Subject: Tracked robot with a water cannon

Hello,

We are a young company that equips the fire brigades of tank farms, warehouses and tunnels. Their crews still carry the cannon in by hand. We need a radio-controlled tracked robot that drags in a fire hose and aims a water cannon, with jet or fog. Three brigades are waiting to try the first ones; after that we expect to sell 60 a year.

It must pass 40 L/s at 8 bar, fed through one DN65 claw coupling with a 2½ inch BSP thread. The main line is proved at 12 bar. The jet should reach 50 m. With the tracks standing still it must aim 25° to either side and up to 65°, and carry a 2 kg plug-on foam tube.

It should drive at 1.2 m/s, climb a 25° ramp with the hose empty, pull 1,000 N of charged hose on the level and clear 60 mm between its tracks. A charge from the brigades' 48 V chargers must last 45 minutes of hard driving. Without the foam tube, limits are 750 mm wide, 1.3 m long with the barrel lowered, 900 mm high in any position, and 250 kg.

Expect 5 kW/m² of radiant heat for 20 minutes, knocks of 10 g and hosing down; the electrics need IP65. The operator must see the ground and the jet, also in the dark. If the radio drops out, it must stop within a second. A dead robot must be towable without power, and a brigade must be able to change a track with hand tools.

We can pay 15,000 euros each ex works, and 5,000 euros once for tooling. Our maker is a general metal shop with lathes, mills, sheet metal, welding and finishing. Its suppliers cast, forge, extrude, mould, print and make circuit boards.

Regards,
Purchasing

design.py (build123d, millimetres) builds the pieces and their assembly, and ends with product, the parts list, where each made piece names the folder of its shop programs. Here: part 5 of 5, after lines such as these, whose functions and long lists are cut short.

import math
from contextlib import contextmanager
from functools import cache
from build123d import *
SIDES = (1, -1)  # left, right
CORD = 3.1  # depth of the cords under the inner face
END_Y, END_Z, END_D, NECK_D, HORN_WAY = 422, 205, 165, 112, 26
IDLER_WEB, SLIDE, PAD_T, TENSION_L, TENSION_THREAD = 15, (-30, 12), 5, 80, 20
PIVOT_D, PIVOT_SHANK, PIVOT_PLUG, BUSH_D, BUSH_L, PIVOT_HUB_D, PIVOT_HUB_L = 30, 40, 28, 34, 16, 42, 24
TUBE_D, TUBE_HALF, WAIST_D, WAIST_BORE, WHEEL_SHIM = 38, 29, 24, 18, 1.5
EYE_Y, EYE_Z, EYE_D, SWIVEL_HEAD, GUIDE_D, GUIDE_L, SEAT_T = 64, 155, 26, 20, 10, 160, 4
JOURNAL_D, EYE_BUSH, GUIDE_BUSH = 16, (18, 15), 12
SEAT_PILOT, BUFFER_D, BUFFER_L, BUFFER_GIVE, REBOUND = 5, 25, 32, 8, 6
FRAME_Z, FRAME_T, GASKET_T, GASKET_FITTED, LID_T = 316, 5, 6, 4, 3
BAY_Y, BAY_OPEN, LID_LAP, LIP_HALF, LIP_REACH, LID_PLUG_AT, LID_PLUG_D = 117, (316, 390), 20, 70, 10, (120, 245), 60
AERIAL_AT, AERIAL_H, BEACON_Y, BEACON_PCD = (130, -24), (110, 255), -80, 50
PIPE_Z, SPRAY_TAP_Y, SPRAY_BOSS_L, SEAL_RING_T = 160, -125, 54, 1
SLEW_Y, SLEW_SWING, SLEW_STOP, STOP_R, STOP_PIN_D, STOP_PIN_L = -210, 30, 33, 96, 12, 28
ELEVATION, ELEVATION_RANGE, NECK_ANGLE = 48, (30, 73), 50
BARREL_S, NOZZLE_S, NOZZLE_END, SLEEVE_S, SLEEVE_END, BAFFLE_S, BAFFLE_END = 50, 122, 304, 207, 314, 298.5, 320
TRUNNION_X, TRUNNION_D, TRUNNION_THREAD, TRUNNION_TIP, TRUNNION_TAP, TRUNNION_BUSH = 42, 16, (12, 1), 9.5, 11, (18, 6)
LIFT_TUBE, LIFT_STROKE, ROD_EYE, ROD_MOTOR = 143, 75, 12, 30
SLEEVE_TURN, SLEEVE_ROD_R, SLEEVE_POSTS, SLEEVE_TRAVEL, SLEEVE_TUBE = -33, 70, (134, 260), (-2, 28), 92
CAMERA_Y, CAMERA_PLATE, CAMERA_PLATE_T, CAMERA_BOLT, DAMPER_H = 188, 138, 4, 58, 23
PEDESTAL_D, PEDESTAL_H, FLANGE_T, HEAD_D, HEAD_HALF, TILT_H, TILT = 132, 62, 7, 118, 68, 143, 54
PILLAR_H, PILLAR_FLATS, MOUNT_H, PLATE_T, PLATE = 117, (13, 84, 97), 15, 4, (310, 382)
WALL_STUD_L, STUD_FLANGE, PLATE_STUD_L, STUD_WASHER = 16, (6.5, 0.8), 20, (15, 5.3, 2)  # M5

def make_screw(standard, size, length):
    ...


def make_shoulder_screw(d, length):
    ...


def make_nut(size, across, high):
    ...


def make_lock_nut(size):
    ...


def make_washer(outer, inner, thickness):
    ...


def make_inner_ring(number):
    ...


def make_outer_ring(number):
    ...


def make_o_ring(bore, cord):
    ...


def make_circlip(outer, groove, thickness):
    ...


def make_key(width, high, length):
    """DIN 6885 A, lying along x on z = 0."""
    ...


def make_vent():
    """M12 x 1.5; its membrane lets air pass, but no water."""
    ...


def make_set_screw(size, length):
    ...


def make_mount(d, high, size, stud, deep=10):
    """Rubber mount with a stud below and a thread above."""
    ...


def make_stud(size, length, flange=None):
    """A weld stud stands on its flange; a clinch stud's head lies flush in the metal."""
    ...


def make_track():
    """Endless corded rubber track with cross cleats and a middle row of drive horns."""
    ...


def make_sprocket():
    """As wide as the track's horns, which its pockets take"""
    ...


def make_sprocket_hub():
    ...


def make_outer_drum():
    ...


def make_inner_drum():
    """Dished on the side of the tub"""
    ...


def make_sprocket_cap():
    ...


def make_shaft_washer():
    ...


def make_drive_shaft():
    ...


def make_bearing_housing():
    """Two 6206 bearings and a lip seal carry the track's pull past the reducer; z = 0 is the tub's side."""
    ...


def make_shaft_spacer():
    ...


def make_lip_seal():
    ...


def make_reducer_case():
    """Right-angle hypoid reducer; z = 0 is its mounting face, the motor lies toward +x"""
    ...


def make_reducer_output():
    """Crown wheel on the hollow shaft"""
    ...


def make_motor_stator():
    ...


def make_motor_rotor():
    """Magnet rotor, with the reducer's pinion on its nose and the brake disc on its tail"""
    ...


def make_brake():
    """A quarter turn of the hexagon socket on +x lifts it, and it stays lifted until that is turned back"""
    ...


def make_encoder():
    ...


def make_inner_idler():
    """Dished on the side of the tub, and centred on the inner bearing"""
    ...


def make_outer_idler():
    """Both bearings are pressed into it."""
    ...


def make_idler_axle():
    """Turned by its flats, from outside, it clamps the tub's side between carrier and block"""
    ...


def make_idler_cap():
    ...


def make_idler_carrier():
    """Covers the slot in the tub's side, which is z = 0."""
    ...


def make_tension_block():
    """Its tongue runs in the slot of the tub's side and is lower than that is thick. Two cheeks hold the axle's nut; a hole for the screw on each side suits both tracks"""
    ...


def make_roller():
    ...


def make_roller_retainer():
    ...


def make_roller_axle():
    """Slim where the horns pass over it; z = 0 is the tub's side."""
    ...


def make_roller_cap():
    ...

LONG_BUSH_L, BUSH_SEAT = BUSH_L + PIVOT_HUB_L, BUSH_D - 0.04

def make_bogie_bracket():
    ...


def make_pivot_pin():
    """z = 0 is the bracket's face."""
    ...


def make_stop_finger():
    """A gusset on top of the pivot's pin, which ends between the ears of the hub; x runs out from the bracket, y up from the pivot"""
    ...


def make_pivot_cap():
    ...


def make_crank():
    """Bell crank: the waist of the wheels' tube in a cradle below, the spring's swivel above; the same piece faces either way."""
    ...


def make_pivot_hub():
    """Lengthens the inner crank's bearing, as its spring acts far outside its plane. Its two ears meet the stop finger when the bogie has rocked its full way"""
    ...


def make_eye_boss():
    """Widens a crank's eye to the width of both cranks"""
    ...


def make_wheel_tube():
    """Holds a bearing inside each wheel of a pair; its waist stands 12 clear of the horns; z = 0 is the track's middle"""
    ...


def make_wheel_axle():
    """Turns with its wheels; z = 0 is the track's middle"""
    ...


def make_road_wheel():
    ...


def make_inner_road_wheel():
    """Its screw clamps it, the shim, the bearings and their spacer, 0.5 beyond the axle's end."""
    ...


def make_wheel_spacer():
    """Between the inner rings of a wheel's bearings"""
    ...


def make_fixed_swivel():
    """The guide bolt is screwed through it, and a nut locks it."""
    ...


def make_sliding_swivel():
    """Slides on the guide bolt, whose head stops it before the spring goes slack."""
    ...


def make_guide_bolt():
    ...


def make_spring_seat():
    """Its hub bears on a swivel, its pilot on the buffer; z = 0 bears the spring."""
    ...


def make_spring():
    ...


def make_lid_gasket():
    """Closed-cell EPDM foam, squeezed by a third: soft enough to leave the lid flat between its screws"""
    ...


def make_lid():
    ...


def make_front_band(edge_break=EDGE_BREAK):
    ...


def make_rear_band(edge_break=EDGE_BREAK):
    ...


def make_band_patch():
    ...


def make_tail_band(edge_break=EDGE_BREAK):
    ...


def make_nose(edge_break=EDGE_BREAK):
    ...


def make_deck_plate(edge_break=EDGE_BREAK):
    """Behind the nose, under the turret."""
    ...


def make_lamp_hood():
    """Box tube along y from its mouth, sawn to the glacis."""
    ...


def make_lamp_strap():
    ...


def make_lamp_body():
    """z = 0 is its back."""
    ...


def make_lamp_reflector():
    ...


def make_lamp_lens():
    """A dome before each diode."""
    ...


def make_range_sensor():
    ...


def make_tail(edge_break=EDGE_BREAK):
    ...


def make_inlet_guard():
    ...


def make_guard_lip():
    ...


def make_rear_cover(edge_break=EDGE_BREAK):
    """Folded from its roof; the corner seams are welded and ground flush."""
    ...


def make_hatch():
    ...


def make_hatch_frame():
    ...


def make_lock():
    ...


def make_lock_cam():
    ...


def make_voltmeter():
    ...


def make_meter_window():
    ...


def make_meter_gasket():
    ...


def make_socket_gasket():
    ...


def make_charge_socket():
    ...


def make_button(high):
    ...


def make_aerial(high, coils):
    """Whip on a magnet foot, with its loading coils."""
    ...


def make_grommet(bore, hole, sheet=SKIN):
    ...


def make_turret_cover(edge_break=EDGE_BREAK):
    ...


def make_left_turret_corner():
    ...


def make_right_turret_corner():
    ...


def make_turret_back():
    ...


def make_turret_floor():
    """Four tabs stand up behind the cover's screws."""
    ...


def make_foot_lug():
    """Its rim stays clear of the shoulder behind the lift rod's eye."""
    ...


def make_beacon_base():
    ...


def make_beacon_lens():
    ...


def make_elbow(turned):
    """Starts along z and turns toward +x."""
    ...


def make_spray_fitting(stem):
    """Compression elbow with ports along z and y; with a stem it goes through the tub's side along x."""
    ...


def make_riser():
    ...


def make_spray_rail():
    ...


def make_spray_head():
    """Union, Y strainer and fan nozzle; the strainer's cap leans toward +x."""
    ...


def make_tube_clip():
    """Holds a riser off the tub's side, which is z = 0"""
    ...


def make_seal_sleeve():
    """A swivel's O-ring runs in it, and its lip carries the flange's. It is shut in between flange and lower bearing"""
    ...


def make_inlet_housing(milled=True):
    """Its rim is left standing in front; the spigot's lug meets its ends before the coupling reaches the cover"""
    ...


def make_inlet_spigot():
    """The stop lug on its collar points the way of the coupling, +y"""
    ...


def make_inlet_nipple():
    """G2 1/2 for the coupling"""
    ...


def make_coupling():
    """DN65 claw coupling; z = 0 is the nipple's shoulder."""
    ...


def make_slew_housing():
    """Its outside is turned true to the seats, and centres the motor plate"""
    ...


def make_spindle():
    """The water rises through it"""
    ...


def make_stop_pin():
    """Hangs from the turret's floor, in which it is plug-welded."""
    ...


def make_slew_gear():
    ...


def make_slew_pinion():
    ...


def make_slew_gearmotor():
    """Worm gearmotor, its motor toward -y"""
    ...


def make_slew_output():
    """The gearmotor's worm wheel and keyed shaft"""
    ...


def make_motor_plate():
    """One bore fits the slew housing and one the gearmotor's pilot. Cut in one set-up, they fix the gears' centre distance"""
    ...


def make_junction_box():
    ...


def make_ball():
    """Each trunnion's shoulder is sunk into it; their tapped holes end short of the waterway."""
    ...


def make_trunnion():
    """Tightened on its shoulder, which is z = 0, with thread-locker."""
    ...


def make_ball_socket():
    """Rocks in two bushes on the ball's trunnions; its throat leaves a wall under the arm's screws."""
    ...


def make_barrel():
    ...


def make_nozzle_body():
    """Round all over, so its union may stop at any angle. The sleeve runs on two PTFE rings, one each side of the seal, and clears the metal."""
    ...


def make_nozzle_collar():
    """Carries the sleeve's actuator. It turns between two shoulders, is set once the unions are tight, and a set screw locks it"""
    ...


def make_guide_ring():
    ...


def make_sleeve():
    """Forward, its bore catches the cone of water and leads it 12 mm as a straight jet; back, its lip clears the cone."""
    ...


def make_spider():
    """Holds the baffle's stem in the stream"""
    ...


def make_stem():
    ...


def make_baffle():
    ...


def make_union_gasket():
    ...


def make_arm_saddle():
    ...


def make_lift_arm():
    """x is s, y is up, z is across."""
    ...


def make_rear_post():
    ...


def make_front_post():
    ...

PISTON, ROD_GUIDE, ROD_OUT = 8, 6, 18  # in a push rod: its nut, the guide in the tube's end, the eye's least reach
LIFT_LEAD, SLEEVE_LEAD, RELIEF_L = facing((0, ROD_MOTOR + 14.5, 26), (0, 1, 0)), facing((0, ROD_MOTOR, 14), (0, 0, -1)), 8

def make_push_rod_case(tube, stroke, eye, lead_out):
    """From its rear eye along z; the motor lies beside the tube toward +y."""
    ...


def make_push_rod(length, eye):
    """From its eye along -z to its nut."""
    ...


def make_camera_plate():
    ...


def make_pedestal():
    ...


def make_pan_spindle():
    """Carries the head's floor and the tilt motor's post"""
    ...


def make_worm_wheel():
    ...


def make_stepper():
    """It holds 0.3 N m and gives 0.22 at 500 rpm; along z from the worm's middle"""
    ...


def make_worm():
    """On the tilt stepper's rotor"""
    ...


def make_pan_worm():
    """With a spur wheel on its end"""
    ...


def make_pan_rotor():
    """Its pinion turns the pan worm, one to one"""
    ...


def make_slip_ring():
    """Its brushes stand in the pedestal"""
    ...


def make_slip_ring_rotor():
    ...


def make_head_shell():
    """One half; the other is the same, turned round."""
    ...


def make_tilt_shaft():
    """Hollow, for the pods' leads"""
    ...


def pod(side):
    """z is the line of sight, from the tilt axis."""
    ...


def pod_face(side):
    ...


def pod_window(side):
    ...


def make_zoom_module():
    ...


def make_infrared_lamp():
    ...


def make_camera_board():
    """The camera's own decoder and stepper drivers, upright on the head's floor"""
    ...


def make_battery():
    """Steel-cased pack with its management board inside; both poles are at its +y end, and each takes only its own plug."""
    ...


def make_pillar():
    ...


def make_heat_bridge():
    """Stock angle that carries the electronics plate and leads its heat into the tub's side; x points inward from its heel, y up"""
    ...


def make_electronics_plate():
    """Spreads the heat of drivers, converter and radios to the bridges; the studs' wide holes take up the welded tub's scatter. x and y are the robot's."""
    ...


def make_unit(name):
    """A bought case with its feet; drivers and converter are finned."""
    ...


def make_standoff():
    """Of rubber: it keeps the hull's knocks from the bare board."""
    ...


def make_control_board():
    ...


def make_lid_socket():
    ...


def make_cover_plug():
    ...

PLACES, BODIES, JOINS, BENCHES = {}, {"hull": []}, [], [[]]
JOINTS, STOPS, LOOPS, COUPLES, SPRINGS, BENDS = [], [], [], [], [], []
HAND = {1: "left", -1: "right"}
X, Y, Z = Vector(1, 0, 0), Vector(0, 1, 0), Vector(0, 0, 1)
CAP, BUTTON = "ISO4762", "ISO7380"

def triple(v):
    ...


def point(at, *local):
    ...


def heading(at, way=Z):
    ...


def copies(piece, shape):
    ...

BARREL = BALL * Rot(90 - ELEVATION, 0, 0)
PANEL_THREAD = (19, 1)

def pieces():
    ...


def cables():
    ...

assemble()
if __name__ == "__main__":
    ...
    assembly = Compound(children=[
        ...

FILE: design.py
        *copies("Bay vent", make_vent()),  # Bay vent
        *copies("Roller axle", make_roller_axle()),  # Roller axle
        *copies("Roller", make_roller()),  # Roller
        *copies("Inner ring 6001", make_inner_ring(6001)),  # Inner ring 6001
        *copies("Outer ring 6001", make_outer_ring(6001)),  # Outer ring 6001
        *copies("Roller retainer", make_roller_retainer()),  # Roller retainer
        *copies("Roller cap", make_roller_cap()),  # Roller cap
        *copies("Reducer", make_reducer_case()),  # Reducer
        *copies("Reducer output", make_reducer_output()),  # Reducer output
        *copies("Motor stator", make_motor_stator()),  # Motor stator
        *copies("Motor rotor", make_motor_rotor()),  # Motor rotor
        *copies("Motor brake", make_brake()),  # Motor brake
        *copies("Motor encoder", make_encoder()),  # Motor encoder
        *copies("Bearing housing", make_bearing_housing()),  # Bearing housing
        *copies("Inner ring 6206", make_inner_ring(6206)),  # Inner ring 6206
        *copies("Outer ring 6206", make_outer_ring(6206)),  # Outer ring 6206
        *copies("Drive shaft", make_drive_shaft()),  # Drive shaft
        *copies("Shaft spacer", make_shaft_spacer()),  # Shaft spacer
        *copies("Lip seal", make_lip_seal()),  # Lip seal
        *copies("Key 8x7x50", make_key(8, 7, 50)),  # Key 8x7x50
        *copies("Key 8x7x36", make_key(8, 7, 36)),  # Key 8x7x36
        *copies("Sprocket hub", make_sprocket_hub()),  # Sprocket hub
        *copies("Sprocket", make_sprocket()),  # Sprocket
        *copies("Inner drum", make_inner_drum()),  # Inner drum
        *copies("Outer drum", make_outer_drum()),  # Outer drum
        *copies("Shaft washer", make_shaft_washer()),  # Shaft washer
        *copies("Sprocket cap", make_sprocket_cap()),  # Sprocket cap
        *copies("Idler carrier", make_idler_carrier()),  # Idler carrier
        *copies("Tension block", make_tension_block()),  # Tension block
        *copies("Idler axle", make_idler_axle()),  # Idler axle
        *copies("Tension screw", make_screw("DIN7984", 10, TENSION_L)),  # Tension screw
        *copies("Inner idler", make_inner_idler()),  # Inner idler
        *copies("Inner ring 6205", make_inner_ring(6205)),  # Inner ring 6205
        *copies("Outer ring 6205", make_outer_ring(6205)),  # Outer ring 6205
        *copies("Outer idler", make_outer_idler()),  # Outer idler
        *copies("Idler cap", make_idler_cap()),  # Idler cap
        *copies("Bogie bracket", make_bogie_bracket()),  # Bogie bracket
        *copies("Pivot pin", make_pivot_pin()),  # Pivot pin
        *copies("Stop finger", make_stop_finger()),  # Stop finger
        *copies("Crank", make_crank()),  # Crank
        *copies("Wheel tube", make_wheel_tube()),  # Wheel tube
        *copies("Pivot hub", make_pivot_hub()),  # Pivot hub
        *copies("Long pivot bush", make_washer(BUSH_D, PIVOT_D, LONG_BUSH_L)),  # Long pivot bush
        *copies("Pivot bush", make_washer(BUSH_D, PIVOT_D, BUSH_L)),  # Pivot bush
        *copies("Inner ring 6201", make_inner_ring(6201)),  # Inner ring 6201
        *copies("Outer ring 6201", make_outer_ring(6201)),  # Outer ring 6201
        *copies("Wheel axle", make_wheel_axle()),  # Wheel axle
        *copies("Road wheel", make_road_wheel()),  # Road wheel
        *copies("Wheel spacer", make_wheel_spacer()),  # Wheel spacer
        *copies("Wheel shim", make_washer(18, 12.1, WHEEL_SHIM)),  # Wheel shim
        *copies("Inner road wheel", make_inner_road_wheel()),  # Inner road wheel
        *copies("Pivot cap", make_pivot_cap()),  # Pivot cap
        *copies("Eye boss", make_eye_boss()),  # Eye boss
        *copies("Eye bush", make_washer(EYE_BUSH[0], JOURNAL_D, EYE_BUSH[1])),  # Eye bush
        *copies("Guide bolt", make_guide_bolt()),  # Guide bolt
        *copies("Sliding swivel", make_sliding_swivel()),  # Sliding swivel
        *copies("Guide bush", make_washer(GUIDE_BUSH + 0.03, GUIDE_D, SWIVEL_HEAD)),  # Guide bush
        *copies("Spring seat", make_spring_seat()),  # Spring seat
        *copies("Buffer", make_washer(BUFFER_D, GUIDE_D - 0.3, BUFFER_L)),  # Buffer
        *copies("Spring", make_spring()),  # Spring
        *copies("Fixed swivel", make_fixed_swivel()),  # Fixed swivel
        *copies("Swivel circlip", make_circlip(19.6, 15.2, 1)),  # Swivel circlip
        *copies("Tail band", make_tail_band()),  # Tail band
        *copies("Rear band", make_rear_band()),  # Rear band
        *copies("Band patch", make_band_patch()),  # Band patch
        *copies("Front band", make_front_band()),  # Front band
        *copies("Left spray tee", make_spray_fitting(-1)),  # Left spray tee
        *copies("Spray rail", make_spray_rail()),  # Spray rail
        *copies("Spray elbow", make_spray_fitting(0)),  # Spray elbow
        *copies("Riser", make_riser()),  # Riser
        *copies("Tube clip", make_tube_clip()),  # Tube clip
        *copies("Spray head", make_spray_head()),  # Spray head
        *copies("Right spray tee", make_spray_fitting(1)),  # Right spray tee
        *copies("Battery", make_battery()),  # Battery
        *copies("Pillar", make_pillar()),  # Pillar
        *copies("Plate mount", make_mount(20, MOUNT_H, 6, 10)),  # Plate mount
        *copies("Heat bridge", make_heat_bridge()),  # Heat bridge
        *copies("Clinch stud", make_stud(5, PLATE_STUD_L)),  # Clinch stud
        *copies("Electronics plate", make_electronics_plate()),  # Electronics plate
        *copies("Motor driver", make_unit("Motor driver")),  # Motor driver
        *copies("Converter", make_unit("Converter")),  # Converter
        *copies("Control radio", make_unit("Control radio")),  # Control radio
        *copies("Video radio", make_unit("Video radio")),  # Video radio
        *copies("Contactor", make_unit("Contactor")),  # Contactor
        *copies("Fuse holder", make_unit("Fuse holder")),  # Fuse holder
        *copies("Button fuse", make_unit("Button fuse")),  # Button fuse
        *copies("Charge diode", make_unit("Charge diode")),  # Charge diode
        *copies("Minus bar", make_unit("Minus bar")),  # Minus bar
        *copies("Standoff", make_standoff()),  # Standoff
        *copies("Control board", make_control_board()),  # Control board
        *copies("Lid gasket", make_lid_gasket()),  # Lid gasket
        *copies("Gasket spacer", make_washer(8, 5.3, GASKET_FITTED)),  # Gasket spacer
        *copies("Lid", make_lid()),  # Lid
        *copies("Lid plug", make_grommet(0, LID_PLUG_D, LID_T)),  # Lid plug
        *copies("Lid socket", make_lid_socket()),  # Lid socket
        *copies("Cover plug", make_cover_plug()),  # Cover plug
        *copies("Inlet spigot", make_inlet_spigot()),  # Inlet spigot
        *copies("Inlet elbow", make_elbow(90)),  # Inlet elbow
        *copies("Inlet nipple", make_inlet_nipple()),  # Inlet nipple
        *copies("Inlet housing", make_inlet_housing()),  # Inlet housing
        *copies("Seal sleeve", make_seal_sleeve()),  # Seal sleeve
        *copies("Tail", make_tail()),  # Tail
        *copies("Inlet guard", make_inlet_guard()),  # Inlet guard
        *copies("Guard lip", make_guard_lip()),  # Guard lip
        *copies("Range sensor", make_range_sensor()),  # Range sensor
        *copies("Hose coupling", make_coupling()),  # Hose coupling
        *copies("Spindle", make_spindle()),  # Spindle
        *copies("Neck bend", make_elbow(90 - NECK_ANGLE)),  # Neck bend
        *copies("Ball", make_ball()),  # Ball
        *copies("Turret floor", make_turret_floor()),  # Turret floor
        *copies("Foot lug", make_foot_lug()),  # Foot lug
        *copies("Stop pin", make_stop_pin()),  # Stop pin
        *copies("Slew gear", make_slew_gear()),  # Slew gear
        *copies("Inner ring 6816", make_inner_ring(6816)),  # Inner ring 6816
        *copies("Outer ring 6816", make_outer_ring(6816)),  # Outer ring 6816
        *copies("Slew housing", make_slew_housing()),  # Slew housing
        *copies("Inner ring 3816", make_inner_ring(3816)),  # Inner ring 3816
        *copies("Outer ring 3816", make_outer_ring(3816)),  # Outer ring 3816
        *copies("Retaining ring", make_circlip(88.5, 76.5, 2.4)),  # Retaining ring
        *copies("O-ring 71x3", make_o_ring(71, 3)),  # O-ring 71x3
        *copies("Motor plate", make_motor_plate()),  # Motor plate
        *copies("Slew gearmotor", make_slew_gearmotor()),  # Slew gearmotor
        *copies("Slew output", make_slew_output()),  # Slew output
        *copies("Slew pinion", make_slew_pinion()),  # Slew pinion
        *copies("Junction box", make_junction_box()),  # Junction box
        *copies("Deck plate", make_deck_plate()),  # Deck plate
        *copies("Nose", make_nose()),  # Nose
        *copies("Lamp hood", make_lamp_hood()),  # Lamp hood
        *copies("Lamp strap", make_lamp_strap()),  # Lamp strap
        *copies("Lamp body", make_lamp_body()),  # Lamp body
        *copies("Lamp reflector", make_lamp_reflector()),  # Lamp reflector
        *copies("Lamp lens", make_lamp_lens()),  # Lamp lens
        *copies("Lift actuator", make_push_rod_case(LIFT_TUBE, LIFT_STROKE, 6, LIFT_LEAD)),  # Lift actuator
        *copies("Lift rod", make_push_rod(LIFT_STROKE + ROD_OUT + ROD_GUIDE + PISTON, 6)),  # Lift rod
        *copies("Ball socket", make_ball_socket()),  # Ball socket
        *copies("O-ring 83x3.5", make_o_ring(83, 3.5)),  # O-ring 83x3.5
        *copies("Trunnion bush", make_washer(TRUNNION_BUSH[0], TRUNNION_D, TRUNNION_BUSH[1])),  # Trunnion bush
        *copies("Trunnion", make_trunnion()),  # Trunnion
        *copies("Arm saddle", make_arm_saddle()),  # Arm saddle
        *copies("Lift arm", make_lift_arm()),  # Lift arm
        *copies("Turret cover", make_turret_cover()),  # Turret cover
        *copies("Turret back", make_turret_back()),  # Turret back
        *copies("Left turret corner", make_left_turret_corner()),  # Left turret corner
        *copies("Right turret corner", make_right_turret_corner()),  # Right turret corner
        *copies("Beacon base", make_beacon_base()),  # Beacon base
        *copies("Beacon lens", make_beacon_lens()),  # Beacon lens
        *copies("Union gasket", make_union_gasket()),  # Union gasket
        *copies("Barrel", make_barrel()),  # Barrel
        *copies("Nozzle body", make_nozzle_body()),  # Nozzle body
        *copies("Nozzle collar", make_nozzle_collar()),  # Nozzle collar
        *copies("Guide ring", make_guide_ring()),  # Guide ring
        *copies("O-ring 73x3", make_o_ring(73, 3)),  # O-ring 73x3
        *copies("Sleeve", make_sleeve()),  # Sleeve
        *copies("Stem", make_stem()),  # Stem
        *copies("Spider", make_spider()),  # Spider
        *copies("Baffle", make_baffle()),  # Baffle
        *copies("Rear post", make_rear_post()),  # Rear post
        *copies("Front post", make_front_post()),  # Front post
        *copies("Sleeve actuator", make_push_rod_case(SLEEVE_TUBE, SLEEVE_TRAVEL[1] - SLEEVE_TRAVEL[0], 5.2, SLEEVE_LEAD)),  # Sleeve actuator
        *copies("Sleeve rod", make_push_rod(SLEEVE_POSTS[1] - SLEEVE_POSTS[0] + SLEEVE_TRAVEL[1] - SLEEVE_TUBE + ROD_GUIDE + PISTON, 5.2)),  # Sleeve rod
        *copies("Rear cover", make_rear_cover()),  # Rear cover
        *copies("Hatch frame", make_hatch_frame()),  # Hatch frame
        *copies("Hatch", make_hatch()),  # Hatch
        *copies("Cam lock", make_lock()),  # Cam lock
        *copies("Lock cam", make_lock_cam()),  # Lock cam
        *copies("Meter gasket", make_meter_gasket()),  # Meter gasket
        *copies("Socket gasket", make_socket_gasket()),  # Socket gasket
        *copies("Voltmeter", make_voltmeter()),  # Voltmeter
        *copies("Meter window", make_meter_window()),  # Meter window
        *copies("Charge socket", make_charge_socket()),  # Charge socket
        *copies("Power button", make_button(3)),  # Power button
        *copies("Stop button", make_button(5)),  # Stop button
        *copies("Short aerial", make_aerial(AERIAL_H[0], [(48, 5)])),  # Short aerial
        *copies("Grommet", make_grommet(3.2, 7)),  # Grommet
        *copies("Long aerial", make_aerial(AERIAL_H[1], [(78, 5), (160, 5)])),  # Long aerial
        *copies("Roof grommet", make_grommet(12, 24)),  # Roof grommet
        *copies("Camera plate", make_camera_plate()),  # Camera plate
        *copies("Camera mount", make_mount(22, DAMPER_H, 8, 18)),  # Camera mount
        *copies("Camera pedestal", make_pedestal()),  # Camera pedestal
        *copies("Slip ring", make_slip_ring()),  # Slip ring
        *copies("Slip ring rotor", make_slip_ring_rotor()),  # Slip ring rotor

        *copies("Pan spindle", make_pan_spindle()),  # Pan spindle
        *copies("Worm wheel", make_worm_wheel()),  # Worm wheel
        *copies("Stepper", make_stepper()),  # Stepper
        *copies("Worm", make_worm()),  # Worm
        *copies("Pan worm", make_pan_worm()),  # Pan worm
        *copies("Pan rotor", make_pan_rotor()),  # Pan rotor
        *copies("Tilt shaft", make_tilt_shaft()),  # Tilt shaft
        *copies("Camera board", make_camera_board()),  # Camera board
        *copies("Head shell", make_head_shell()),  # Head shell
        *copies("Camera inner ring", make_inner_ring(6805)),  # Camera inner ring
        *copies("Camera outer ring", make_outer_ring(6805)),  # Camera outer ring
        *copies("Zoom pod", pod(1)),  # Zoom pod
        *copies("Zoom face", pod_face(1)),  # Zoom face
        *copies("Zoom window", pod_window(1)),  # Zoom window
        *copies("Zoom module", make_zoom_module()),  # Zoom module
        *copies("Infrared pod", pod(-1)),  # Infrared pod
        *copies("Infrared face", pod_face(-1)),  # Infrared face
        *copies("Infrared window", pod_window(-1)),  # Infrared window
        *copies("Infrared lamp", make_infrared_lamp()),  # Infrared lamp
        *copies("Track", make_track()),  # Track
        *copies("Button screw M3x10", make_screw(BUTTON, 3, 10)),  # Button screw M3x10
        *copies("Button screw M4x6", make_screw(BUTTON, 4, 6)),  # Button screw M4x6
        *copies("Button screw M4x8", make_screw(BUTTON, 4, 8)),  # Button screw M4x8
        *copies("Button screw M5x8", make_screw(BUTTON, 5, 8)),  # Button screw M5x8
        *copies("Button screw M5x10", make_screw(BUTTON, 5, 10)),  # Button screw M5x10
        *copies("Button screw M5x16", make_screw(BUTTON, 5, 16)),  # Button screw M5x16
        *copies("Button screw M6x12", make_screw(BUTTON, 6, 12)),  # Button screw M6x12
        *copies("Button screw M8x16", make_screw(BUTTON, 8, 16)),  # Button screw M8x16
        *copies("Button screw M8x50", make_screw(BUTTON, 8, 50)),  # Button screw M8x50
        *copies("Cap screw M3x6", make_screw(CAP, 3, 6)),  # Cap screw M3x6
        *copies("Cap screw M3x8", make_screw(CAP, 3, 8)),  # Cap screw M3x8
        *copies("Cap screw M3x10", make_screw(CAP, 3, 10)),  # Cap screw M3x10
        *copies("Cap screw M4x8", make_screw(CAP, 4, 8)),  # Cap screw M4x8
        *copies("Cap screw M4x10", make_screw(CAP, 4, 10)),  # Cap screw M4x10
        *copies("Cap screw M4x16", make_screw(CAP, 4, 16)),  # Cap screw M4x16
        *copies("Cap screw M5x14", make_screw(CAP, 5, 14)),  # Cap screw M5x14
        *copies("Cap screw M5x30", make_screw(CAP, 5, 30)),  # Cap screw M5x30
        *copies("Cap screw M5x35", make_screw(CAP, 5, 35)),  # Cap screw M5x35
        *copies("Cap screw M6x12", make_screw(CAP, 6, 12)),  # Cap screw M6x12
        *copies("Cap screw M6x16", make_screw(CAP, 6, 16)),  # Cap screw M6x16
        *copies("Cap screw M6x25", make_screw(CAP, 6, 25)),  # Cap screw M6x25
        *copies("Cap screw M6x30", make_screw(CAP, 6, 30)),  # Cap screw M6x30
        *copies("Cap screw M6x45", make_screw(CAP, 6, 45)),  # Cap screw M6x45
        *copies("Cap screw M6x65", make_screw(CAP, 6, 65)),  # Cap screw M6x65
        *copies("Cap screw M8x16", make_screw(CAP, 8, 16)),  # Cap screw M8x16
        *copies("Cap screw M8x20", make_screw(CAP, 8, 20)),  # Cap screw M8x20
        *copies("Cap screw M8x35", make_screw(CAP, 8, 35)),  # Cap screw M8x35
        *copies("Cap screw M8x40", make_screw(CAP, 8, 40)),  # Cap screw M8x40
        *copies("Jam nut", make_nut(10, 16, 5)),  # Jam nut
        *copies("Lock nut M3", make_lock_nut(3)),  # Lock nut M3
        *copies("Lock nut M5", make_lock_nut(5)),  # Lock nut M5
        *copies("Lock nut M8", make_lock_nut(8)),  # Lock nut M8
        *copies("Lock nut M10", make_lock_nut(10)),  # Lock nut M10
        *copies("Lock nut M12", make_lock_nut(12)),  # Lock nut M12
        *copies("Lock nut M16", make_lock_nut(16)),  # Lock nut M16
        *copies("Panel nut", make_nut(PANEL_THREAD[0], 22, 3)),  # Panel nut
        *copies("Sealing ring", make_washer(12, 8, SEAL_RING_T)),  # Sealing ring
        *copies("Sealing washer M3", make_washer(7.5, 3.2, 1)),  # Sealing washer M3
        *copies("Sealing washer M5", make_washer(10, 5.2, 1)),  # Sealing washer M5
        *copies("Set screw M6x8", make_set_screw(6, 8)),  # Set screw M6x8
        *copies("Shoulder screw 6x20", make_shoulder_screw(6, 20)),  # Shoulder screw 6x20
        *copies("Shoulder screw 6x25", make_shoulder_screw(6, 25)),  # Shoulder screw 6x25
        *copies("Tee nut", make_nut(14, 21, 7)),  # Tee nut
        *copies("Washer M6", make_washer(12, 6.4, 1.6)),  # Washer M6
        *copies("Wide washer M4", make_washer(12, 4.3, 1)),  # Wide washer M4
        *copies("Wide washer M5", make_washer(15, 5.3, 1.2)),  # Wide washer M5
        *copies("Thick washer M5", make_washer(*STUD_WASHER)),  # Thick washer M5
        *copies("Thick washer M6", make_washer(17, 6.4, 3)),  # Thick washer M6
    ])

    TRACK_RUN = 540
    product = {
        "name": "Tracked firefighting robot",
        "yearly": 60,
        "pieces": pieces(),
        "bodies": BODIES, "joins": JOINS, "joints": JOINTS, "stops": STOPS, "loops": LOOPS, "couples": COUPLES, "springs": SPRINGS, "bends": BENDS,
        "drives": [
            *[{"joint": f"{HAND[side]} track", "by": [f"Motor stator-{k}", f"Motor rotor-{k}"], "rated": 50, "peak": 150, "speed": 900, "brake": True} for k, side in enumerate(SIDES, 1)],
            {"joint": "slew", "by": ["Slew gearmotor-1", "Slew output-1"], "rated": 53, "peak": 80, "speed": 10, "brake": True},
            {"joint": "elevation", "by": ["Lift actuator-1", "Lift rod-1"], "rated": 80, "peak": 100, "speed": 7, "brake": True},
            {"joint": "pattern", "by": ["Sleeve actuator-1", "Sleeve rod-1"], "rated": 500, "peak": 600, "speed": 8, "brake": True},
            {"joint": "pan", "by": ["Stepper-1", "Pan rotor-1"], "rated": 4, "peak": 5, "speed": 60, "brake": True},
            {"joint": "tilt", "by": ["Stepper-2", "Worm-1"], "rated": 4, "peak": 5, "speed": 40, "brake": True},
        ],
        "tools": [{"on": "Baffle-1", "at": triple(point(BARREL, 0, 0, BAFFLE_END)), "payload_kg": 2}],  # a plug-on foam tube
        "rolls": {"along": triple(-Y), "wheels": []},
        "cables": cables(),
        "order": BENCHES[0],
        "show": [
            {"move": {"roll": round(math.radians(TRACK_RUN) * (END_D / 2 + CORD)), "left track": TRACK_RUN, "right track": TRACK_RUN, "tilt": -TILT}, "seconds": 1.5},
            {"light": True, "move": {"pan": 180, "slew": SLEW_SWING, "elevation": ELEVATION_RANGE[1] - ELEVATION}, "seconds": 1.5},
            {"move": {"pan": 360, "slew": -SLEW_SWING, "elevation": ELEVATION_RANGE[0] - ELEVATION, "pattern": SLEEVE_TRAVEL[1]}, "seconds": 2},
            {"move": {"slew": 0, "elevation": 0, "pattern": SLEEVE_TRAVEL[0], "tilt": 0}, "seconds": 1},
        ],
        "spec": {
            "size": [1095, 680, 712], "grams": 200000,
            "volts": 48, "watts": 1900, "ip": 65,  # of the bay and the bought units; bow, stern and covers are open and drain
            "loads": [{"on": "Baffle-1", "newtons": 1600, "way": triple(heading(BARREL, -Z))},  # recoil of 40 L/s at 8 bar
                      {"on": "Hose coupling-1", "newtons": 1000, "way": triple(Y)}, {"in": "Main pipe-1", "bar": 12}, {"joint": "left track", "newton_metres": 150}],
            "flows": [{"of": "water", "bar": 8, "in": triple(point(PLACES["Hose coupling"][0], 0, 0, 40)), "out": triple(point(BARREL, 0, 17, BAFFLE_S - 4)), "bore": 6}],  # the narrowest gap, round the baffle
        },
    }
